**Kick-off: hand caulking gun for rigid cartridges**

Our trade customers, glaziers and bathroom fitters, want a hand-powered caulking gun for daily work on site. They seal round corners and frames, often from a ladder, and change cartridges many times a week.

**Cartridge (fixed):** standard rigid type, 50 mm outside, 47 mm bore, 220 mm long, with a nozzle up to 20 mm thick at its base.

**What it must do**
- Push the cartridge's piston with 400 N for a hand force of at most 100 N, and keep the pressure on between squeezes.
- Move the piston 8 to 12 mm in a full squeeze, so that the bead stays under control.
- Let the thumb of the gripping hand stop the flow, with at most 60 N at full thrust.
- Let the user turn the cartridge and its slanted nozzle through a full circle without changing grip. It must stay at the angle where it is left.
- Hang from a 25 mm ladder rung and from a 6 mm peg.

**Size and mass:** empty, at most 0.7 kg. Packed, at most 420 mm long, 250 mm high and 70 mm wide, whichever way the cartridge's holder is turned.

**Duty and environment:** 2,000 cartridges. Rain, dust and smeared sealant; users will oil it rarely, if at all.

**Volume and price:** 200,000 a year. It sells in the middle of the range, so cost matters, but it must not feel like a throwaway.

**Our shop:** we make metal hand tools. We buy round bar only in whole-millimetre stock sizes. Assembly is bench work by people trained in a day, so no gun may need adjusting by feel.

**Design reasoning**

**What the cartridge and the hand ask for**

1. **Design load 490 N.** This is the brief's 400 N plus a little over a fifth. The 47 mm bore has an area of 1,735 mm², so 490 N makes 0.28 MPa, and each millimetre of travel delivers 1.7 ml.
2. **Friction is a range.** A freshly oiled rod may have a friction of 0.15, and a neglected one several times that. Whatever grips the rod must hold on the first and let go on the second.

**Gripping a smooth rod**

3. **Friction drive.** A notched rod with a pawl grips surely. But at a 5 mm pitch it needs about 48 notches and meters in steps of 8.7 ml. A smooth rod with a tilting plate moves by any amount and needs no notching.
4. **Rod: 8 mm C45 stock bar.** Over the 244 mm between front guide and plunger it buckles at about 7 kN (π² × 210,000 × 201 / 244²). It stays unhardened, so the gripping edges will mark it.
5. **Drive plate: hardened C45, 6 mm thick.** The trigger's pin pushes its tongue 15.8 to 17.1 mm below the rod's axis. The plate tilts until opposite edges of its hole bite. It locks when friction exceeds the biting length divided by twice that offset. A plain 8.2 mm hole through 6 mm would bite over 6.3 mm and need 0.20, so it would slip on an oiled rod. I relieve the hole to a 3.2 mm land: the biting length is 3.7 mm, and it locks from 0.12.
6. **Brake lever: hardened C45, 3 mm thick.** It holds the rod while the drive plate returns. A T-shaped lug on the handle holds its top 16.5 mm above the rod's axis, and a spring keeps it leaning 8.2 degrees. Its 8.4 mm hole has a 2.2 mm land and a biting length of 3.4 mm, so it locks from 0.10. The thumb swings it square against a cast spur and frees the rod. A rib 1 mm ahead of its fork squares it if a dry rod drags it along.

**Hand force against advance**

7. **Trigger geometry.** The drive pin sits 17.7 mm from the pivot, and I take the hand's force at 100 mm. At 400 N this needs (400 + 36 N of spring) × 17.7 / 100 = 77 N before friction.
8. **Stroke.** A swing of 48.8 degrees would advance the rod 12.9 mm without load, over the brief's 12 mm. So the trigger starts nearer the grip, which stops it after 44 degrees. That moves the pin 13.3 mm. Tilting the plate uses 1.75 mm, which leaves 11.5 mm. Play and load take about 2.9 mm more at 490 N, by my estimate, which leaves 8.6 mm.
9. **Trigger: 1.5 mm S355 channel.** It is 16.5 mm wide for the fingers, with ears drawn in to 13.5 mm round the handle. Two shoulder rivets serve as pivot and drive pin. Their shoulders keep the ears from being squeezed onto the handle.

**An open cradle that turns**

10. **Two rails, not a trough.** A 1 mm half-tube of 27 mm radius weighs about 170 g; two 1 mm rails weigh about 110 g. With the trough the gun would reach 0.69 kg. The rails leave a 53 mm mouth for the 50 mm cartridge, and lobes on the far side hold it near the axis.
11. **The plunger must still enter.** A cartridge lying on a rail sits 2.4 mm off the axis. The 41 mm plunger has 3 mm all round in the bore.
12. **End plates.** The front one is 3 mm thick, since nothing backs it. The rear one is 2.5 mm, backed by the swivel screw's head.
13. **Swivel without adjustment.** A nut tightened until it feels right is ruled out by the brief. Instead, the hollow screw's 2 mm shoulder is drawn tight on the handle's 4.3 mm spigot. The 6.3 mm space holds 5.5 mm of washers and plate, leaving 0.8 mm for paint and tolerance. A wave washer takes up the gap with about 63 N. Drag on two nylon faces is 63 N × 2 × 0.02 m × 0.25, or about 0.6 Nm.

**One casting to carry it all**

14. **Handle: die-cast A380.** A frame of pressed halves would need a separate threaded boss, rod guide, stops and lug. One casting includes them, with 2 mm webs inside 5.2 mm rims. The rod runs in 8.2 mm guides in the hollow screw and the handle's rear wall. Users will hardly oil it, so a felt ring soaked in oil lies round the rod behind that wall, where the brake spring holds it.
15. **Hanging.** The rod's rear end is a hook 31 mm wide inside. With the rod fully forward its mouth is about 27 mm; a rod 10 mm shorter behind the brake would leave only 21 mm, too little for the rung. The gun's weight then pulls the rod rearward, which the brake resists. A 16 × 9 mm slot in the handle takes the peg.

**Making it at 200,000 a year**

- Handle: pressure die cast on its middle plane, with one slide for flange face and spigot; most walls drafted 3 degrees; drilled and tapped in a jig; powder coated.
- Hollow screw: A380, die cast with its socket, then turned, threaded and drilled in one chucking.
- Trigger: blanked, pressed, trimmed, then pierced, so that forming can't shift the holes; powder coated.
- Drive plate and brake lever: pierced small and blanked, or stamped in a progressive die. They are tumbled before the hole is sized, which keeps its edges sharp; then hardened and zinc plated.
- Rod: cut, bent, turned and threaded, zinc plated; the pinch is struck last.
- Plunger: 1.5 mm S355, blanked, dished, pierced, zinc plated.
- Rails and end plates: S355, blanked, the rails pressed to one curve; welded, then powder coated red.
- Rivets: cold-headed C10C, blackened.
- Nylon washers: moulded PA6. Springs: coiled.
- Bought: M5 nut with nylon insert; wave washer 39 × 31 × 0.5 mm; felt ring 18 × 7.5 × 2 mm, soaked in oil.

**Assembly**

1. Weld and coat the cradle.
2. Slip the trigger over the handle; set both rivets.
3. Lay the drive plate in the handle's window.
4. Stack wave washer, outer washer and cradle on the spigot.
5. Put inner washer and drive spring on the hollow screw. Tighten to 8 Nm with thread locker, using a long 12 mm key through the nozzle hole.
6. Fit brake lever, felt ring and brake spring.
7. Hold the plunger in the cradle and feed the rod through from behind.
8. Tighten the plunger nut through the nozzle hole, grease the pins and oil the rod lightly.

**Check against the brief**

One change isn't yet in the model that follows and holds up its release: the stronger cradle front called for under the weak spots.

- Cartridge: met. There is 239 mm between drawn-back plunger and front plate; the cartridge's diagonal is 226 mm. The nozzle hole is 24 mm. It must go in nozzle first.
- 400 N for 100 N of hand force: met with an oiled rod, about 85 N estimated with friction. Missed with a dry rod, which I expect to need over 100 N. Keeping it oiled is up to the felt ring; its life, and the grip of drive plate and brake on a rod it keeps wet, are to be tested.
- Pressure kept between squeezes: not yet shown. The brake locks from a friction of 0.10, but the 0.15 of an oiled rod is my assumption; to be tested on wet and worn rods. If it slips, the lever's land must be shorter.
- 8 to 12 mm a squeeze: open. The sums above give 11.5 mm without load, but the 8.6 mm at 490 N rests on my estimate. Both are close to the limits and must be measured, and the tolerance of the drive plate's hole worked out, before release.
- Thumb at most 60 N: to be tested with an oiled rod; I estimate 45 to 55 N at 490 N. Missed with a dry rod, which I expect to need more; the felt must cure this too.
- Full turn, angle kept: the turn is met, as the swivel has no stop; the drag is to be tested.
- Peg: met, 6 mm in a 9 mm slot. Rung: met, 25 mm, even with the rod fully forward, where the hook's mouth is about 27 mm.
- Mass: estimated at 0.63 kg before the cradle's front is strengthened, which may add at most 0.07 kg; to be weighed.
- Size: met, 383 × 222 mm, and 60 mm across the turning cradle, against 420 × 250 × 70 mm.
- 2,000 cartridges: to be tested. At about 23 squeezes each, that is 46,000 bites on a soft rod. The soft drive pin will also wear a small flat.
- Weather, dust and smeared sealant: to be tested. The bites will break the rod's zinc.
- Price: not costed.
- Stock bar, no adjusting by feel: met, with 8 mm bar and a swivel gap set by the screw's shoulder. Assembly after a day's training: to be tried.

**Weak spots: two to cure, two to settle**

- There is no overload guard. A 200 N squeeze on a blocked nozzle gives over 1,000 N; I expect local yielding at the front seams' corners from about 800 N. The cradle's front must carry that squeeze without yielding, even at the end of the swing, where the pin's lever arm is down to 16.4 mm: 200 × 100 / 16.4 = 1,220 N; the thicker metal is to be worked out and costs mass.
- A very dry rod can still wedge the drive plate; this too hangs on the felt's life.
- Until the plunger enters, a cartridge rolls out if the gun tips about 15 degrees toward the open side. The instructions say to load with the cradle's open side turned up, so that the cartridge lies on the lobes. From a ladder a falling cartridge is a hazard, so the buyer must be asked whether that is enough; otherwise the cradle needs a catch across its mouth.
- With no thrust on it, a firm sideways push on the cradle rocks it slightly. Whether this feels like a throwaway is for users to judge on a sample; if so, the wave washer must be stiffer.

design.py (build123d, millimetres) builds the pieces and their assembly, and ends with product, the parts list, where each made piece names the folder of its shop programs. Its other words: bodies: what moves as one, the first standing still; joins: how the copies of a body hold; joints: a tree, each at 0 in the pose drawn; after: joints that move first; holds_by: the pair that keeps a setting, or hand, or load; stops: copies that meet at the end of a range; followers: pushed along until they touch; springs: their two ends; order: each copy with the way it comes from, and how far; show: about six seconds of the product at work; stands: false if it is held, hung or bolted down; set: formed after fitting; carries: the load of its use; yearly: how many are made in a year; spec: the ratings, loads, sizes and flows of such a product; turn: leaves its place by turning.

FILE: design.py
"""Skeleton caulking gun with a friction drive and a turning cradle."""
from math import acos, asin, atan2, cos, degrees, hypot, radians, sin, tan

from build123d import *


# x runs back from the handle's flange, z up from the rod's axis. Outlines are corners (x, z, radius).
AXIS_HEIGHT = 174
ROD_D, GUIDE_D = 8, 8.2
GUIDE_SINK = 9  # leads the rod into both guides
ON_BASE = (Align.CENTER, Align.CENTER, Align.MIN)


def bite(hole, land):
    """The lean at which a hole's two edges bite the rod. Its land is short enough to lock when oiled, and long enough to let go when dry."""
    return degrees(acos(ROD_D / hypot(hole, land)) - atan2(land, hole))


# Trigger pivot, drive pin and their two shoulder rivets
PIVOT, PIN, SWING = (37, -33.5), (43.5, -17), 44
HEAD_D, HEAD_H = 10, 2.2
RIVET_D, PIVOT_HOLE, RIVET_HOLE, TENON_D, TENON_HOLE = 5.8, 6, 6.1, 4, 4.3
SET_HEAD_D, SET_HEAD_H = 6.2, 1.5
PIN_ARM = Vector(PIN) - Vector(PIVOT)
STROKE = PIN_ARM.X - PIN_ARM.rotate(Axis.Z, SWING).X

# Drive plate: corners (y, z, radius) of one side
PLATE_T, PLATE_REAR, STOP_Z = 6, PIN[0] - RIVET_D / 2, (8, 13)
PLATE_SIDE = [(5, 13.5, 3), (10.7, 6.5, 3), (10.7, -5.7, 3), (4.5, -8.9, 2), (4.5, -21, 3)]
PLATE_HOLE, PLATE_LAND, RELIEF_D, DRILL_POINT = 8.2, 3.2, 10, 118
RELIEF_CONE = (RELIEF_D - PLATE_HOLE) / 2 / tan(radians(DRILL_POINT / 2))
RELIEF_DEPTH = PLATE_T - PLATE_LAND - RELIEF_CONE
PLATE_FRONT, BITE = PLATE_REAR - PLATE_T, bite(PLATE_HOLE, PLATE_LAND)
LOST_MOTION = (STOP_Z[1] - PIN[1]) * tan(radians(BITE))
TAKE_UP = degrees(asin(PIN_ARM.X / PIN_ARM.length) - asin((PIN_ARM.X - LOST_MOTION) / PIN_ARM.length))
ADVANCE = STROKE - LOST_MOTION

# Brake lever
FULCRUM, LEVER_T, LEVER_TOP, LEVER_KNEE = (69.8, 16.5), 3, 18.7, 32.5
TAIL_L, TAIL_BEND, TAIL_R = 18, 21, 9
LEVER_W, LEVER_HOLE, LEVER_LAND, THUMB_R, FORK_W, FORK_BOTTOM, FORK_R = 17, 8.4, 2.2, 7, 6.2, 9.2, 1.5
LEVER_SINK, COCK = LEVER_HOLE + 2 * (LEVER_T - LEVER_LAND), bite(LEVER_HOLE, LEVER_LAND)
LEAN = tan(radians(COCK))
LEVER_FRONT = FULCRUM[0] + FULCRUM[1] * LEAN - LEVER_T / cos(radians(COCK))
LAND_X = LEVER_FRONT + LEVER_LAND / 2 / cos(radians(COCK))

# Handle; its widths are halves, from the parting plane
DRAFT, EDGE_R, STRAP_R, ROOT_R, CORNER_R = 3, 0.6, 1.2, 0.8, 0.5
SLOPE = tan(radians(DRAFT))
WEB, FRAME, PAD, LUG, STRAP = 1, 2.6, 4.8, 6.5, 8.5
PAD_D, CORED_D = 10.4, 5.4  # round the pivot
FLANGE_D, FLANGE_T, FLANGE_CONE, BOSS_D, BOSS_L, GUIDE_BOSS_D = 48, 4, 2, 27, 18.3, 26
WINDOW_FRONT, WINDOW_TOP, WINDOW_BOTTOM, ROOF, ROOF_END = 18, 17, -23.5, 20.7, 49
WALL_FRONT, WALL_REAR, LUG_BOTTOM = 55, 59.7, 10.5
WALL_MID, PIN_SEAT, SPUR = (WALL_FRONT + WALL_REAR) / 2, PIN[0] + RIVET_D / 2, FULCRUM[0] - LEVER_T
NOSE = FULCRUM[0] - FORK_W / 2 * SLOPE
HANG_SLOT, HANG_AT = (16, 9), (37.3, 31.2)
EJECTOR_D, EJECTOR_DEPTH, EJECTOR_AT = 6, 0.3, [(13, 17), (11.5, -18)]
GRIP_CORE = [(76, -61, 0), (65.5, -69, 0), (79.5, -155, 0)]
PROFILE = [(1, 21.5, 0), (28, 42, 2), (47, 42, 2), (74, 17.3, 1), (73, 11, 1), (WALL_MID, 11, 0),
           (WALL_MID, -14.5, 0), (SPUR, -16.5, 1), (SPUR, -19.3, 1), (WALL_MID, -21, 0), (WALL_MID, -34.5, 0),
           (66, -45.5, 0), (63, -46, 0), *GRIP_CORE, (75.2, -168, 0), (71.8, -171, 1), (45.6, -45.3, 14), (1, -21.7, 0)]
WINDOW = [(WINDOW_FRONT, WINDOW_TOP, 1.5), (PLATE_REAR + 1, WINDOW_TOP, 1), (PLATE_REAR + 1, 14.5, 2), (PLATE_REAR, STOP_Z[1], 2),
          (PLATE_REAR, STOP_Z[0], 1), (45, STOP_Z[0], 2), (45, 11, 0.8), (WALL_MID, 11, 0), (WALL_MID, -10.3, 0),
          (PIN_SEAT, -10.3, 1), (PIN_SEAT, WINDOW_BOTTOM, 4), (WINDOW_FRONT, WINDOW_BOTTOM, 4.5)]  # pin's seat
POCKETS = [[(2.3, 20.3, 0), (54.5, 20.3, 0), (54.5, 32.7, 1), (46.3, 40.2, 1), (28.6, 40.2, 1)],
           [(44.3, 18.5, 0), (44.3, 7, 0), (WALL_MID, 7, 0), (WALL_MID, 18.5, 6)],
           [(48.2, -12, 1), (48.2, -35.5, 1), (53, -39.3, 1), (WALL_MID, -39.3, 0), (WALL_MID, -12, 0)],
           [(WALL_MID, -36.7, 0), (WALL_MID, -45, 0), (63.8, -45, 0)],
           [(43, -41.7, 1), (47.5, -38.3, 1), (57, -45, 0), (64, -45.5, 0), *GRIP_CORE, (76.5, -163.5, 0), (71.9, -163.5, 1), (47.3, -44, 3)]]
BACKSTRAP = [(20, 17.3, 0), (20, ROOF, 0), (WALL_REAR, ROOF, 9), (WALL_REAR, -43.3, 2), (64.5, -43.3, 2), (79, -60.7, 2),
             (75, -65, 4), (67.3, -69, 9), (81.7, -156.5, 40), (74.7, -175, 2), (70.5, -172, 2), (78, -156.5, 36),
             (63.3, -67, 12), (73.8, -60.7, 1.5), (62.7, -47.2, 2), (WALL_FRONT, -47.2, 6), (WALL_FRONT, 17.3, 5)]
T_HEAD = [(NOSE, 23, 1.2), (77, 17.5, 3), (76.3, LUG_BOTTOM, 4), (NOSE + (FULCRUM[1] - LUG_BOTTOM) * 2 * LEAN, LUG_BOTTOM, 1.2), (NOSE, FULCRUM[1], 0)]
FORK_STOP = [(SPUR - 2.8, 19, 0.8), (SPUR - 1, 19, 0.8), (SPUR - 1, 12.5, 0.8), (SPUR - 2.8, 12.5, 0.8)]  # squares a lever that the rod drags along
BOSS = [(0, 0, 0), (BOSS_L + 0.5, 0, 0), (BOSS_L + 0.5, 8, 0), (BOSS_L, BOSS_D / 2, EDGE_R),
        (FLANGE_T + FLANGE_CONE, BOSS_D / 2, 1.5), (FLANGE_T, FLANGE_D / 2, 1), (0, FLANGE_D / 2, 0)]

# Trigger: x along it from the pivot, z toward the fingers
TRIGGER_LEAN, JOGGLE, JOGGLE_R = 26.2, (9, 14), 5  # with this lean the grip stops the trigger at the end of SWING
TRIGGER_T, TRIGGER_W, EARS_W, TRIGGER_R = 1.5, 16.5, 13.5, 4.5
TRIGGER_BACK = [(-35, 16, 0), (-3, 16, 12), (6, 13, 12), (19, 13.5, 12), (28, 8, 15), (45, 12, 40), (87, 10.8, 200), (112, 8, 100), (131.5, 9.3, 20), (150, 18.5, 0)]
TRIGGER_SIDE = [(-23.3, 11, 8.5), (-23.3, -7, 8.5), (10, -7, 100), (126, 0.7, 20), (135.5, 7.3, 10), (140, 12, 0), (138, 16, 0), (13.5, 16, 0), (8, 11, 8)]
TRIGGER_PLACE = Plane(Pos(PIVOT[0], 0, PIVOT[1]) * Rot(Y=TRIGGER_LEAN - 90) * Rot(Z=180))
TRIGGER_HOLES = [TRIGGER_PLACE.to_local_coords(Vector(x, 0, z)) for x, z in (PIVOT, PIN)]

# Swivel: the screw's shoulder is drawn tight on the handle's spigot, which sets the gap and the wave washer's height
SWIVEL_GAP, OUTER_D, OUTER_T, REAR_T = 0.8, 50, 2, 2.5  # the gap leaves room for paint and for thick washers and plates
SPIGOT_D, SEAT_DRAFT, WASHER_BORE, COLLAR_D, COLLAR_L, SEAT_R, INNER_D, INNER_T = 23, 2, 23.2, 25.6, 2.2, 0.2, 44, 1
WAVE_D, WAVE_BORE, WAVE_T, WAVES, WAVE_FREE, WAVE_RATED_H = 39, 31, 0.5, 3, 3, 1.8  # as sold to preload a 40 mm ball bearing
WAVE_SEAT_D, WAVE_SEAT = 40, 1.4  # the groove keeps the washer from being pressed flat
WAVE_H = WAVE_SEAT + SWIVEL_GAP
THREAD_D, THREAD_PITCH, THREAD_SINK, SCREW_L, SCREW_CHAMFER, NECK_R = 18, 1.5, 19, 24.4, 1, 0.4  # M18 x 1.5
SCREW_SHOULDER, UNDERCUT_D, UNDERCUT_W, POCKET_D, SPRING_FLOOR = 2, 15.7, 3, 12.6, 7
SCREW_HEAD_D, SCREW_HEAD_T = 45.5, 5.3  # enters a cartridge's 47 bore
SOCKET_AF, SOCKET_DEPTH = 12.4, 4.5  # tapers to 12.1, for a 12 mm hexagon key
SPANNER_D, SPANNER_PITCH, SPANNER_DEPTH = 5.5, 27, 3  # for a pin spanner, once the rod fills the socket
REAR_FACE = -SWIVEL_GAP - OUTER_T - REAR_T
SCREW_SEAT, THREAD_START = REAR_FACE - INNER_T, SCREW_SHOULDER + UNDERCUT_W
SPIGOT_END, SEAT_SLOPE = SCREW_SEAT + SCREW_SHOULDER, tan(radians(SEAT_DRAFT))
SPIGOT_END_R = SPIGOT_D / 2 + SPIGOT_END * SEAT_SLOPE
SPIGOT = [(SPIGOT_END, 0, 0), (0, 0, 0), (0, SPIGOT_D / 2, 0), (SPIGOT_END, SPIGOT_END_R, NECK_R)]
WAVE_GROOVE = [(0, SPIGOT_D / 2, 0), (WAVE_SEAT, SPIGOT_D / 2 + WAVE_SEAT * SEAT_SLOPE, ROOT_R),
               (WAVE_SEAT, WAVE_SEAT_D / 2, CORNER_R), (0, WAVE_SEAT_D / 2 + WAVE_SEAT * SLOPE, 0)]
SCREW_SECTION = [(0, -SCREW_HEAD_T, 0), (SCREW_HEAD_D / 2 - SCREW_HEAD_T * SLOPE, -SCREW_HEAD_T, EDGE_R), (SCREW_HEAD_D / 2, 0, 0),
                 (SPIGOT_END_R + SCREW_SHOULDER * SLOPE, 0, SEAT_R), (SPIGOT_END_R, SCREW_SHOULDER, NECK_R), (UNDERCUT_D / 2, SCREW_SHOULDER, 0),
                 (UNDERCUT_D / 2, THREAD_START, 0), (THREAD_D / 2, THREAD_START, 0), (THREAD_D / 2, SCREW_L - SCREW_CHAMFER, 0),
                 (THREAD_D / 2 - SCREW_CHAMFER, SCREW_L, 0), (POCKET_D / 2, SCREW_L, 0), (POCKET_D / 2, SPRING_FLOOR, 0), (0, SPRING_FLOOR, 0)]

# Cradle, for a standard cartridge of 50 x 220; arcs run from the top and the bottom round the far side
CRADLE_L, CRADLE_R, END_D, END_R, FRONT_T = 254, 27.6, 52, 1.5, 3  # the screw's head backs the rear plate; nothing backs the front one
NOZZLE_HOLE, SWIVEL_HOLE, LUG_FLANK = 24, 26, 60
RAIL_T, RAIL_ARC, LOBE_ARC = 1, 43, 63
RAIL_R, NEAR_ARC = 23, -18  # a cartridge lies between near edge and lobes, close enough to the axis for the plunger to enter
LOBES, LOBE_W, LOBE_FLANK, LOBE_ROOT_R, LOBE_TIP_R = (61, 216.5), 20, 5, 8, 2.5
BEAD, BEAD_ARC, BEAD_R, BEAD_H, BEAD_ROOT_R = (52, 220), 13, 6, 1.2, 4
RAIL_L, RAIL_MID, RAIL_CENTRE = FRONT_T + CRADLE_L + REAR_T, (NEAR_ARC + LOBE_ARC) / 2, CRADLE_R - RAIL_R
FRONT_FACE = REAR_FACE - CRADLE_L

# Rod and plunger
PLUNGER_D, PLUNGER_T, DISH_D, HUB_D, DISH_H, DISH_R = 41, 1.5, 28, 14, 7, 3
TIP_D, TIP_PITCH, TIP_L, TIP_HOLE = 5, 0.8, 8.5, 5.2  # M5
TIP_CHAMFER, SHOULDER_D, LEAD_L = 0.6, 6.8, 1  # both steps lead into the guides
NUT_AF, NUT_H, INSERT_D, INSERT_H = 8, 4.7, (7.5, 6.4), 1.5
HOOK_X, HOOK_R, HOOK_BEND, HOOK_TAIL, ROD_CHAMFER = 97, 19.5, 149, 17.5, 1  # far enough back for a 25 mm rung to enter
PINCH_X, PINCH_L, EAR_T = 78, 3, 1.4
PINCH_ROOT, PINCH_W = 6.2, 10.6  # across the ears' roots and tips, which can't pass the lever
SHOULDER = FRONT_FACE + DISH_H + PLUNGER_T
ROD_TRAVEL = SCREW_SEAT - SCREW_HEAD_T - SHOULDER

# Felt ring, soaked in oil; the brake spring holds it against the handle's rear wall
FELT_D, FELT_CUT, FELT_BORE, FELT_T = 18, 7.5, 8.1, 2  # bore as cut, and as stretched over the rod

# Springs: wire, outer diameter, x of the two seats
DRIVE_SPRING = (1.3, 12, SCREW_SEAT + SPRING_FLOOR, PLATE_FRONT)
BRAKE_SPRING_D = 10.8
BRAKE_SPRING = (0.9, BRAKE_SPRING_D, WALL_REAR + FELT_T, LEVER_FRONT - BRAKE_SPRING_D / 2 * LEAN)


def outline(corners, plane=Plane.XY, grow=0):
    """A face from corners (x, y, radius), grown all round by grow."""
    with BuildSketch(plane) as sketch:
        Polygon([c[:2] for c in corners], align=None)
        for x, y, radius in corners:
            if radius:
                fillet(sketch.vertices().sort_by_distance((x, y, 0))[0], radius)
        if grow:
            offset(amount=grow, kind=Kind.INTERSECTION)
    return sketch.sketch


def both_sides(corners):
    return [*corners, *[(-x, y, radius) for x, y, radius in reversed(corners)]]


def rib(face, height, edge=0):
    """A drafted layer of the handle, from the parting plane toward -y, its edges rounded."""
    with BuildPart() as layer:
        extrude(face, height, dir=(0, -1, 0))
        draft(layer.faces().filter_by(Axis.Y, reverse=True), Plane.XZ, DRAFT)
        if edge:
            fillet(layer.faces().sort_by(Axis.Y)[0].edges(), edge)
    return layer.part


def backstrap():
    """The wide flange that roofs the window, guides the rod and bears on the palm."""
    heel = max(x for x, _, _ in BACKSTRAP)
    with BuildPart() as strap:
        with BuildSketch():
            Polygon((WINDOW_FRONT, 0), (WINDOW_FRONT, -FRAME - STRAP_R), (ROOF_END, -STRAP), (heel, -STRAP), (heel, 0), align=None)
        extrude(amount=AXIS_HEIGHT + 5, both=True)
        with Locations(Plane.YZ.offset(WALL_MID)):
            Cylinder(GUIDE_BOSS_D / 2, 2 * (WALL_REAR - WALL_FRONT))
        add(rib(outline(BACKSTRAP, Plane.XZ), GUIDE_BOSS_D / 2 + 0.5), mode=Mode.INTERSECT)
        crown = [edge for face in strap.faces() if face.normal_at().Y < -0.5 for edge in face.edges()]
        fillet([edge for edge in crown if crown.count(edge) == 1], STRAP_R)
    return strap.part


def handle_casting():
    with BuildPart() as handle:
        with BuildSketch(Plane.XZ, mode=Mode.PRIVATE) as frame:
            add(outline(PROFILE))
            add(outline(WINDOW), mode=Mode.SUBTRACT)
            with Locations(HANG_AT):
                SlotOverall(*HANG_SLOT, mode=Mode.SUBTRACT)
        add(rib(frame.sketch, FRAME, EDGE_R))
        for corners in POCKETS:
            add(rib(outline(corners, Plane.XZ), FRAME - WEB).mirror(Plane.XZ.offset(FRAME / 2)), mode=Mode.SUBTRACT)
        add(backstrap())
        webs = [face for face in handle.faces() if abs(face.center().Y + WEB) < 0.001 and face.area > 20]
        walls = [edge for face in handle.faces() if face.center().Y < -WEB - 0.1 for edge in face.edges()]
        fillet([edge for web in webs for edge in web.edges() if edge in walls], ROOT_R)
        add(rib(outline(T_HEAD, Plane.XZ), LUG, EDGE_R))
        add(rib(outline(FORK_STOP, Plane.XZ), PAD))
        fillet(handle.edges(Select.NEW).filter_by_position(Axis.Y, -PAD, -WEB), CORNER_R)
        with Locations(Plane.XZ * Pos(PIVOT)):
            Cone(PAD_D / 2, PAD_D / 2 - PAD * SLOPE, PAD, align=ON_BASE)
            fillet(handle.edges(Select.NEW).filter_by_position(Axis.Y, -PAD, -WEB), EDGE_R)
            Cone(CORED_D / 2 - 1.5 * PAD * SLOPE, CORED_D / 2, PAD, align=ON_BASE, mode=Mode.SUBTRACT)
        mirror(about=Plane.XZ)
        revolve(outline(BOSS), Axis.X)
        revolve(outline(SPIGOT), Axis.X)
        revolve(outline(WAVE_GROOVE), Axis.X, mode=Mode.SUBTRACT)
        with Locations([Plane.XZ.offset(FRAME - EJECTOR_DEPTH) * Pos(at) for at in EJECTOR_AT]):
            Cone(EJECTOR_D / 2 - 0.1, EJECTOR_D / 2, EJECTOR_DEPTH, align=ON_BASE, mode=Mode.SUBTRACT)
    return handle.part


def make_handle():
    with BuildPart() as handle:
        add(handle_casting())
        with Locations(Plane((SPIGOT_END, 0, 0), z_dir=(-1, 0, 0))):
            CounterSinkHole(THREAD_D / 2, THREAD_SINK / 2, BOSS_L + 1 - SPIGOT_END, counter_sink_angle=90)
        with Locations(Plane.YZ.offset(WALL_REAR)):
            CounterSinkHole(GUIDE_D / 2, GUIDE_SINK / 2, WALL_REAR - WALL_FRONT + 1, counter_sink_angle=90)
        with Locations(Plane.XZ * Pos(PIVOT)):
            Hole(PIVOT_HOLE / 2)
    return handle.part


def trigger_form(skin):
    """The room inside the trigger's channel, grown by skin."""
    inset, start, end = skin - TRIGGER_T, TRIGGER_BACK[0][0], TRIGGER_BACK[-1][0]
    plan = [(EARS_W / 2, start, 0), (EARS_W / 2, JOGGLE[0], JOGGLE_R), (TRIGGER_W / 2, JOGGLE[1], JOGGLE_R), (TRIGGER_W / 2, end, 0)]
    with BuildPart() as form:
        extrude(outline([*TRIGGER_BACK, (end, -15, 0), (start, -15, 0)], Plane.XZ, inset), TRIGGER_W, both=True)
        extrude(outline(both_sides(plan), Plane.YX, inset), 2 * TRIGGER_W, both=True, mode=Mode.INTERSECT)
        fillet([e for e in form.edges() if min(v.Z for v in e.vertices()) > 0 and abs(e.center().Y) > 1], TRIGGER_R + inset)
    return form.part


def make_trigger():
    with BuildPart() as trigger:
        add(trigger_form(TRIGGER_T))
        add(trigger_form(0), mode=Mode.SUBTRACT)
        extrude(outline(TRIGGER_SIDE, Plane.XZ), TRIGGER_W, both=True, mode=Mode.INTERSECT)
        for hole, way in ((RIVET_HOLE, 1), (TENON_HOLE, -1)):
            with Locations([Plane(at, z_dir=(0, way, 0)) for at in TRIGGER_HOLES]):
                Cylinder(hole / 2, TRIGGER_W, align=ON_BASE, mode=Mode.SUBTRACT)
    return trigger.part


def make_rivet():
    """As set; the shoulder keeps the trigger's ears apart."""
    shoulder = EARS_W - TRIGGER_T
    with BuildPart() as rivet:
        with BuildSketch(Plane.XZ):
            with BuildLine():
                TangentArc((0, -HEAD_H), (HEAD_D / 2, 0), tangent=(1, 0))
                Polyline((HEAD_D / 2, 0), (RIVET_D / 2, 0), (RIVET_D / 2, shoulder), (TENON_D / 2, shoulder), (TENON_D / 2, EARS_W), (SET_HEAD_D / 2, EARS_W))
                TangentArc((0, EARS_W + SET_HEAD_H), (SET_HEAD_D / 2, EARS_W), tangent=(1, 0))
                Line((0, EARS_W + SET_HEAD_H), (0, -HEAD_H))
            make_face()
        revolve(axis=Axis.Z)
    return rivet.part


def make_drive_plate():
    with BuildPart() as plate:
        extrude(outline(both_sides(PLATE_SIDE)), PLATE_T, dir=(0, 0, 1))
        with Locations((0, 0, PLATE_T)):
            CounterBoreHole(PLATE_HOLE / 2, RELIEF_D / 2, RELIEF_DEPTH)
        with Locations((0, 0, PLATE_LAND)):
            Cone(PLATE_HOLE / 2, RELIEF_D / 2, RELIEF_CONE, align=ON_BASE, mode=Mode.SUBTRACT)
    return plate.part


def make_brake_lever():
    """x runs down the lever from its hole; the thumb tail bends toward +z."""
    with BuildPart() as lever:
        with BuildSketch(Plane.XZ):
            with BuildLine():
                tip = Vector(LEVER_KNEE, 0) + Vector(TAIL_L, 0).rotate(Axis.Z, TAIL_BEND)
                FilletPolyline((-LEVER_TOP, 0), (LEVER_KNEE, 0), tip, radius=TAIL_R + LEVER_T / 2)
            trace(line_width=LEVER_T)
        extrude(amount=LEVER_W / 2, both=True)
        fillet(lever.edges().filter_by(lambda edge: abs(edge.length - LEVER_T) < 0.01).group_by(Axis.X)[-1], THUMB_R)
        with Locations((-LEVER_TOP, 0)):
            Box(2 * (LEVER_TOP - FORK_BOTTOM), FORK_W, 2 * LEVER_T, mode=Mode.SUBTRACT)
        fillet(lever.edges().filter_by(Axis.Z).filter_by_position(Axis.X, -LEVER_TOP - 1, 0), FORK_R)
        with Locations((0, 0, LEVER_T / 2)):
            CounterSinkHole(LEVER_HOLE / 2, LEVER_SINK / 2, counter_sink_angle=90)
    return lever.part

def plain_rod():
    with BuildPart() as rod:
        with BuildLine(Plane.XZ) as path:
            Line((SHOULDER, 0), (HOOK_X, 0))
            hook = CenterArc((HOOK_X, HOOK_R), HOOK_R, -90, HOOK_BEND)
            Line(hook @ 1, hook @ 1 + (hook % 1) * HOOK_TAIL)
        with BuildSketch(Plane.YZ.offset(SHOULDER)):
            Circle(ROD_D / 2)
        sweep(path=path.line)
        front, rear = rod.faces().filter_by(GeomType.PLANE).sort_by(Axis.X)
        chamfer(front.edges(), (ROD_D - SHOULDER_D) / 2, LEAD_L, reference=front)
        chamfer(rear.edges(), ROD_CHAMFER)
        with Locations(Plane.YZ.offset(SHOULDER - TIP_L)):
            Cylinder(TIP_D / 2, TIP_L, align=ON_BASE)
        chamfer(rod.faces().sort_by(Axis.X)[0].edges(), TIP_CHAMFER)
    return rod.part

def make_rod():
    """Behind the brake lever, a pinch squeezes an ear out of each side."""
    with BuildPart() as rod:
        add(plain_rod())
        with Locations((PINCH_X, 0)):
            with GridLocations(0, PINCH_ROOT + ROD_D, 1, 2):
                Box(PINCH_L, ROD_D, ROD_D, mode=Mode.SUBTRACT)
            Box(PINCH_L, PINCH_W, EAR_T)
        fillet(rod.edges().filter_by(Axis.Z).filter_by(lambda edge: abs(edge.center().Y) > ROD_D / 2), EAR_T / 2)
    return rod.part


def plunger_form(skin):
    """The room in the plunger's dish, grown by skin."""
    side = [(HUB_D / 2, DISH_H, DISH_R), (DISH_D / 2, 0, DISH_R + PLUNGER_T), (PLUNGER_D, 0, 0), (PLUNGER_D, -10, 0)]
    with BuildPart() as form:
        with BuildSketch(Plane.XZ):
            add(outline(both_sides(side), grow=skin))
            split(bisect_by=Plane.YZ)
        revolve(axis=Axis.Z)
    return form.part


def make_plunger():
    with BuildPart() as plunger:
        Cylinder(PLUNGER_D / 2, 2 * DISH_H, align=ON_BASE)
        add(plunger_form(PLUNGER_T), mode=Mode.INTERSECT)
        add(plunger_form(0), mode=Mode.SUBTRACT)
        Hole(TIP_HOLE / 2)
    return plunger.part


def make_nut():
    """ISO 7040 M5, with a nylon insert."""
    with BuildPart() as nut:
        with BuildSketch():
            RegularPolygon(NUT_AF / 2, 6, major_radius=False)
        extrude(amount=NUT_H)
        with Locations((0, 0, NUT_H)):
            Cone(INSERT_D[0] / 2, INSERT_D[1] / 2, INSERT_H, align=ON_BASE)
        Hole(TIP_D / 2)
    return nut.part


def rail_form(skin, hand):
    """The room inside a rail and its stiffening bead, grown by skin; z points through the rail's middle."""
    bead = Plane((sum(BEAD) / 2, 0, RAIL_R + BEAD_H - BEAD_R))
    with BuildPart() as form:
        with BuildSketch(bead):
            SlotCenterToCenter(BEAD[1] - BEAD[0], 2 * (BEAD_R + skin))
            split(bisect_by=Plane.XZ)
        revolve(axis=Axis(bead.origin, bead.x_dir))
        with Locations((RAIL_L / 2, 0)):
            Cylinder(RAIL_R + skin, RAIL_L + 30, rotation=(0, -90, 0))
        fillet(form.edges(Select.NEW), BEAD_ROOT_R - skin)
    return form.part.rotate(Axis.X, hand * (RAIL_MID - BEAD_ARC))


def rail_plan(hand):
    near, far, tip = (hand * (RAIL_R + RAIL_T / 2) * sin(radians(arc - RAIL_MID)) for arc in (NEAR_ARC, RAIL_ARC, LOBE_ARC))
    lobe = both_sides([(-LOBE_W / 2 - LOBE_FLANK, far, LOBE_ROOT_R), (-LOBE_W / 2, tip, LOBE_TIP_R)])
    return [(0, near, 0), (0, far, 0), *[(at + x, y, radius) for at in LOBES for x, y, radius in lobe], (RAIL_L, far, 0), (RAIL_L, near, 0)]


def rail(hand):
    with BuildPart() as strip:
        extrude(outline(rail_plan(hand)), 2 * RAIL_R, dir=(0, 0, 1))
        add(rail_form(RAIL_T, hand), mode=Mode.INTERSECT)
        add(rail_form(0, hand), mode=Mode.SUBTRACT)
    return strip.part


def make_upper_rail():
    return rail(1)


def make_lower_rail():
    return rail(-1)


def end_plate(thickness, hole):
    """A disc with a lug under each rail."""
    near = Vector(0, RAIL_CENTRE) + Vector(0, RAIL_R).rotate(Axis.Z, -NEAR_ARC)
    flank = Vector(END_D / 4, 0).rotate(Axis.Z, LUG_FLANK)
    corners = [near - flank, near + flank, Vector(END_D, near.Y)]
    with BuildPart() as plate:
        with BuildSketch() as sketch:
            with GridLocations(0, 2 * RAIL_CENTRE, 1, 2):
                Circle(RAIL_R)
            Polygon(*[(c.X, -c.Y) for c in corners], *reversed(corners), align=None, mode=Mode.INTERSECT)
            Circle(END_D / 2)
            fillet(sketch.vertices().filter_by(lambda v: abs(v.Y) > 1), END_R)
        extrude(amount=thickness)
        Hole(hole / 2)
    return plate.part


def make_front_plate():
    return end_plate(FRONT_T, NOZZLE_HOLE)


def make_rear_plate():
    return end_plate(REAR_T, SWIVEL_HOLE)


def make_hollow_screw():
    """z = 0 under the head; a long key drives it through the nozzle opening, and the drive spring stands in its shank."""
    face = Plane.XY.offset(-SCREW_HEAD_T)
    with BuildPart() as screw:
        with BuildSketch(Plane.XZ):
            add(outline(SCREW_SECTION))
        revolve(axis=Axis.Z)
        with BuildSketch(face):
            RegularPolygon(SOCKET_AF / 2, 6, major_radius=False, rotation=90)
        extrude(amount=SOCKET_DEPTH, taper=SEAT_DRAFT, mode=Mode.SUBTRACT)
        fillet(screw.edges(Select.LAST).filter_by(lambda edge: edge.center().Z > face.origin.Z + 1), CORNER_R)
        with BuildSketch(face):
            with GridLocations(0, SPANNER_PITCH, 1, 2):
                Circle(SPANNER_D / 2)
        extrude(amount=SPANNER_DEPTH, taper=2 * DRAFT, mode=Mode.SUBTRACT)
        with Locations((0, 0, SPRING_FLOOR)):
            CounterSinkHole(GUIDE_D / 2, GUIDE_SINK / 2, counter_sink_angle=90)
    return screw.part


def make_wave_washer():
    """As fitted, pressed down from its free height."""
    rise = (WAVE_H - WAVE_T) / 2
    with BuildPart() as washer:
        rims = [Edge.make_spline([Vector(d / 2, 0, rise + rise * cos(radians(WAVES * turn))).rotate(Axis.Z, turn) for turn in range(0, 360, 15)], periodic=True)
                for d in (WAVE_D, WAVE_BORE)]
        extrude(Face.make_surface_from_curves(*rims), WAVE_T, dir=(0, 0, 1))
    return washer.part


def make_outer_washer():
    with BuildPart() as washer:
        Cylinder(OUTER_D / 2, OUTER_T, align=ON_BASE)
        Cylinder(COLLAR_D / 2, OUTER_T + COLLAR_L, align=ON_BASE)
        fillet(washer.edges(Select.NEW), SEAT_R)
        Hole(WASHER_BORE / 2)
    return washer.part


def make_inner_washer():
    with BuildPart() as washer:
        Cylinder(INNER_D / 2, INNER_T, align=ON_BASE)
        Hole(WASHER_BORE / 2)
    return washer.part


def make_felt_ring():
    """As fitted, stretched over the rod."""
    with BuildPart() as ring:
        Cylinder(FELT_D / 2, FELT_T, align=ON_BASE)
        Hole(FELT_BORE / 2)
    return ring.part


def coil(wire, outer, first, last):
    with BuildPart() as spring:
        Cylinder(outer / 2, last - first, align=ON_BASE)
        Hole(outer / 2 - wire)
    return spring.part


def make_drive_spring():
    return coil(*DRIVE_SPRING)


def make_brake_spring():
    return coil(*BRAKE_SPRING)


def point(x, z=0):
    return [x, 0, AXIS_HEIGHT + z]


def rearward(x):
    """On the rod's axis at x, with the piece's z toward the hook."""
    return Pos(point(x)) * Location(Plane.YZ)


def forward(x):
    return rearward(x) * Rot(Y=180)


def squeeze(rod):
    """One stroke from this setting of the rod: the plate cocks, carries the rod, then squares and slides back while the brake holds it."""
    return [{"move": {"trigger": TAKE_UP, "feed.turn": BITE}, "seconds": 0.1},
            {"move": {"trigger": SWING, "rod": rod - ADVANCE}, "seconds": 0.5},
            {"move": {"trigger": 0, "feed.turn": 0}, "seconds": 0.4}]


if __name__ == "__main__":
    gun, rails, rivet = Pos(point(0)), Pos(point(FRONT_FACE - FRONT_T)), make_rivet()
    assembly = Compound(children=[
        gun * make_handle(),  # Handle-1
        gun * Location(TRIGGER_PLACE) * make_trigger(),  # Trigger-1
        *[gun * Location((x, -EARS_W / 2, z), (-90, 0, 0)) * rivet for x, z in (PIVOT, PIN)],  # Rivet
        rearward(PLATE_FRONT) * make_drive_plate(),  # Drive plate-1
        rearward(DRIVE_SPRING[2]) * make_drive_spring(),  # Drive spring-1
        Pos(point(LAND_X)) * Rot(Y=90 - COCK) * Pos(Z=(LEVER_T - LEVER_LAND) / 2) * make_brake_lever(),  # Brake lever-1
        rearward(WALL_REAR) * make_felt_ring(),  # Felt ring-1
        rearward(BRAKE_SPRING[2]) * make_brake_spring(),  # Brake spring-1
        gun * make_rod(),  # Rod-1
        rearward(FRONT_FACE) * make_plunger(),  # Plunger-1
        forward(FRONT_FACE + DISH_H) * make_nut(),  # Nut-1
        rails * Pos(Z=RAIL_CENTRE) * Rot(X=-RAIL_MID) * make_upper_rail(),  # Upper rail-1
        rails * Pos(Z=-RAIL_CENTRE) * Rot(X=RAIL_MID - 180) * make_lower_rail(),  # Lower rail-1
        rearward(FRONT_FACE - FRONT_T) * make_front_plate(),  # Front plate-1
        rearward(REAR_FACE) * make_rear_plate(),  # Rear plate-1
        rearward(SCREW_SEAT) * make_hollow_screw(),  # Hollow screw-1
        forward(WAVE_SEAT) * make_wave_washer(),  # Wave washer-1
        forward(-SWIVEL_GAP) * make_outer_washer(),  # Outer washer-1
        rearward(SCREW_SEAT) * make_inner_washer(),  # Inner washer-1
    ])

RED, BLACK, PALE, BRIGHT = "#cf1f28 paint", "#302d2e paint", "#dcdadd plastic", "zinc steel"
THRUST, DRAWN_BACK = 490, 200
product = {
    "name": "Skeleton caulking gun",
    "yearly": 200000,
    "pieces": {
        "Handle": {"folder": "handle", "material": "aluminium A380", "finish": BLACK,
                   "threads": [{"male": False, "d": THREAD_D, "pitch": THREAD_PITCH, "from": [SPIGOT_END, 0, 0], "to": [BOSS_L, 0, 0]}]},
        "Trigger": {"folder": "trigger", "material": "structural steel S355", "finish": BLACK},
        "Rivet": {"folder": "rivet", "material": "cold-heading steel C10C", "finish": "blackened steel", "set": True},
        "Drive plate": {"folder": "drive_plate", "material": "steel C45", "finish": BRIGHT},
        "Drive spring": {"folder": "drive_spring", "material": "spring steel", "finish": BRIGHT},
        "Brake lever": {"folder": "brake_lever", "material": "steel C45", "finish": BRIGHT},
        "Felt ring": {"bought": f"felt ring {FELT_D} x {FELT_CUT} x {FELT_T}, soaked in oil", "material": "wool felt", "finish": PALE},
        "Brake spring": {"folder": "brake_spring", "material": "spring steel", "finish": BRIGHT},
        "Rod": {"folder": "rod", "material": "steel C45", "finish": BRIGHT,
                "threads": [{"male": True, "d": TIP_D, "pitch": TIP_PITCH, "from": [SHOULDER - TIP_L, 0, 0], "to": [SHOULDER - PLUNGER_T, 0, 0]}]},
        "Plunger": {"folder": "plunger", "material": "structural steel S355", "finish": BRIGHT},
        "Nut": {"bought": "ISO7040 M5"},
        "Upper rail": {"folder": "upper_rail", "material": "structural steel S355", "finish": RED},
        "Lower rail": {"folder": "lower_rail", "material": "structural steel S355", "finish": RED},
        "Front plate": {"folder": "front_plate", "material": "structural steel S355", "finish": RED},
        "Rear plate": {"folder": "rear_plate", "material": "structural steel S355", "finish": RED},
        "Hollow screw": {"folder": "hollow_screw", "material": "aluminium A380", "finish": BLACK,
                         "threads": [{"male": True, "d": THREAD_D, "pitch": THREAD_PITCH, "from": [0, 0, THREAD_START], "to": [0, 0, SCREW_L]}]},
        "Wave washer": {"bought": f"wave washer for bearing preload {WAVE_D} x {WAVE_BORE} x {WAVE_T}, {WAVES} waves, {WAVE_FREE} mm free, 95 N at {WAVE_RATED_H} mm",
                        "material": "spring steel", "finish": "blackened steel"},
        "Outer washer": {"folder": "outer_washer", "material": "PA6", "finish": PALE},
        "Inner washer": {"folder": "inner_washer", "material": "PA6", "finish": "black plastic"},
    },
    "bodies": {
        "handle": ["Handle-1", "Hollow screw-1", "Wave washer-1", "Outer washer-1", "Inner washer-1", "Drive spring-1", "Felt ring-1", "Brake spring-1"],
        "cradle": ["Upper rail-1", "Lower rail-1", "Front plate-1", "Rear plate-1"],
        "trigger": ["Trigger-1", "Rivet-1", "Rivet-2"],
        "plate": ["Drive plate-1"],
        "brake": ["Brake lever-1"],
        "rod": ["Rod-1", "Plunger-1", "Nut-1"],
    },
    "joins": [
        *[[side, end, "weld"] for side in ("Upper rail-1", "Lower rail-1") for end in ("Front plate-1", "Rear plate-1")],  # a seam across each end of each rail
        ["Rivet-1", "Trigger-1", "stake"],
        ["Rivet-2", "Trigger-1", "stake"],
        ["Hollow screw-1", "Handle-1", "glue"],  # tightened on the spigot to 8 Nm, with thread locker
    ],
    "joints": [
        {"name": "swivel", "type": "hinge", "on": "handle", "moves": "cradle", "at": point(REAR_FACE), "axis": [1, 0, 0],
         "holds_by": ["Inner washer-1", "Rear plate-1"]},  # pressed together by the wave washer
        {"name": "trigger", "type": "hinge", "on": "handle", "moves": "trigger", "at": point(*PIVOT), "axis": [0, -1, 0], "range": [0, SWING], "holds_by": "hand"},
        # The plate cocks about its stop until its hole bites, then goes forward with the rod
        {"name": "feed", "type": "turn-slide", "on": "handle", "moves": "plate", "at": point(PLATE_FRONT + PLATE_LAND / 2, STOP_Z[1]),
         "axis": [-1, 0, 0], "about": [0, 1, 0], "range": {"slide": [0, STROKE], "turn": [0, BITE]}},
        {"name": "release", "type": "hinge", "on": "handle", "moves": "brake", "at": point(*FULCRUM), "axis": [0, 1, 0], "range": [0, COCK]},
        {"name": "rod", "type": "slide", "on": "handle", "moves": "rod", "at": point(SCREW_SEAT), "axis": [1, 0, 0],
         "range": [0, ROD_TRAVEL], "after": {"release": COCK}, "holds_by": ["Brake lever-1", "Rod-1"]},
    ],
    "stops": [
        {"joint": "trigger", "at": 0, "between": ["Rivet-2", "Handle-1"]},
        {"joint": "trigger", "at": SWING, "between": ["Trigger-1", "Handle-1"]},
        {"joint": "feed.turn", "at": BITE, "between": ["Drive plate-1", "Rod-1"]},
        {"joint": "release", "at": 0, "between": ["Brake lever-1", "Rod-1"]},
        {"joint": "release", "at": COCK, "between": ["Brake lever-1", "Handle-1"]},
        {"joint": "rod", "at": 0, "between": ["Plunger-1", "Front plate-1"]},
        {"joint": "rod", "at": ROD_TRAVEL, "between": ["Plunger-1", "Hollow screw-1"]},
    ],
    "followers": [{"joint": "feed.slide", "between": ["Drive plate-1", "Rivet-2"], "toward": -1}],
    "springs": [
        {"copy": "Drive spring-1", "from": ["handle", point(DRIVE_SPRING[2])], "to": ["plate", point(DRIVE_SPRING[3])]},
        {"copy": "Brake spring-1", "from": ["handle", point(BRAKE_SPRING[2])], "to": ["brake", point(BRAKE_SPRING[3])]},
    ],
    "order": [
        {"put": ["Handle-1"]},
        {"put": ["Trigger-1"], "from": list(TRIGGER_PLACE.x_dir), "travel": 40},
        {"put": ["Rivet-1", "Rivet-2"], "from": [0, -1, 0], "travel": 30},
        # A fixture holds plate, lever, felt ring, springs and plunger in line until the rod is through
        {"put": ["Drive plate-1"], "path": [[-11, 0, 0], [0, -30, 0]]},
        {"put": ["Wave washer-1"], "from": [-1, 0, 0], "travel": 15},
        {"put": ["Outer washer-1"], "from": [-1, 0, 0], "travel": 15},
        {"group": "cradle", "steps": [
            {"put": ["Front plate-1", "Rear plate-1"]},
            {"put": ["Upper rail-1"], "from": [0, 0, 1], "travel": 20},
            {"put": ["Lower rail-1"], "from": [0, 0, -1], "travel": 20}]},
        {"put": ["@cradle"], "from": [-1, 0, 0], "travel": 15},
        {"group": "screw", "steps": [
            {"put": ["Hollow screw-1"]},
            {"put": ["Inner washer-1", "Drive spring-1"], "from": [1, 0, 0], "travel": 30}]},
        {"put": ["@screw"], "path": [[-45, 0, 0], [0, -60, 0]]},
        {"put": ["Brake lever-1"], "from": [LEAN, 0, -1], "travel": 15},
        {"put": ["Felt ring-1"], "from": [0, -1, 0], "travel": 25},
        {"put": ["Brake spring-1"], "from": [0, -1, 0], "travel": 25},
        {"put": ["Plunger-1"], "from": [0, -1, 0], "travel": 60},
        {"put": ["Rod-1"], "from": [1, 0, 0], "travel": 340},
        {"put": ["Nut-1"], "from": [-1, 0, 0], "travel": 20},
    ],
    "show": [
        {"move": {"release": COCK}, "seconds": 0.4},
        {"move": {"rod": DRAWN_BACK}, "seconds": 1.1},
        {"move": {"release": 0}, "seconds": 0.3},
        *[step for n in range(3) for step in squeeze(DRAWN_BACK - n * ADVANCE)],
        {"move": {"swivel": 360}, "seconds": 1.5},
    ],
    "carries": [{"on": ["Front plate-1"], "newtons": THRUST, "way": [-1, 0, 0]}],
    "stands": False,
    "spec": {
        "size": [383, 52, 222],
        "work": [{"drive": "trigger", "by": "hand", "out": "feed.slide", "travel": round(ADVANCE, 1), "newtons": THRUST}],
        "loads": [{"joint": "rod", "newtons": THRUST}, {"on": "Plunger-1", "newtons": THRUST, "way": [1, 0, 0], "at": point(FRONT_FACE)}],
    },
}
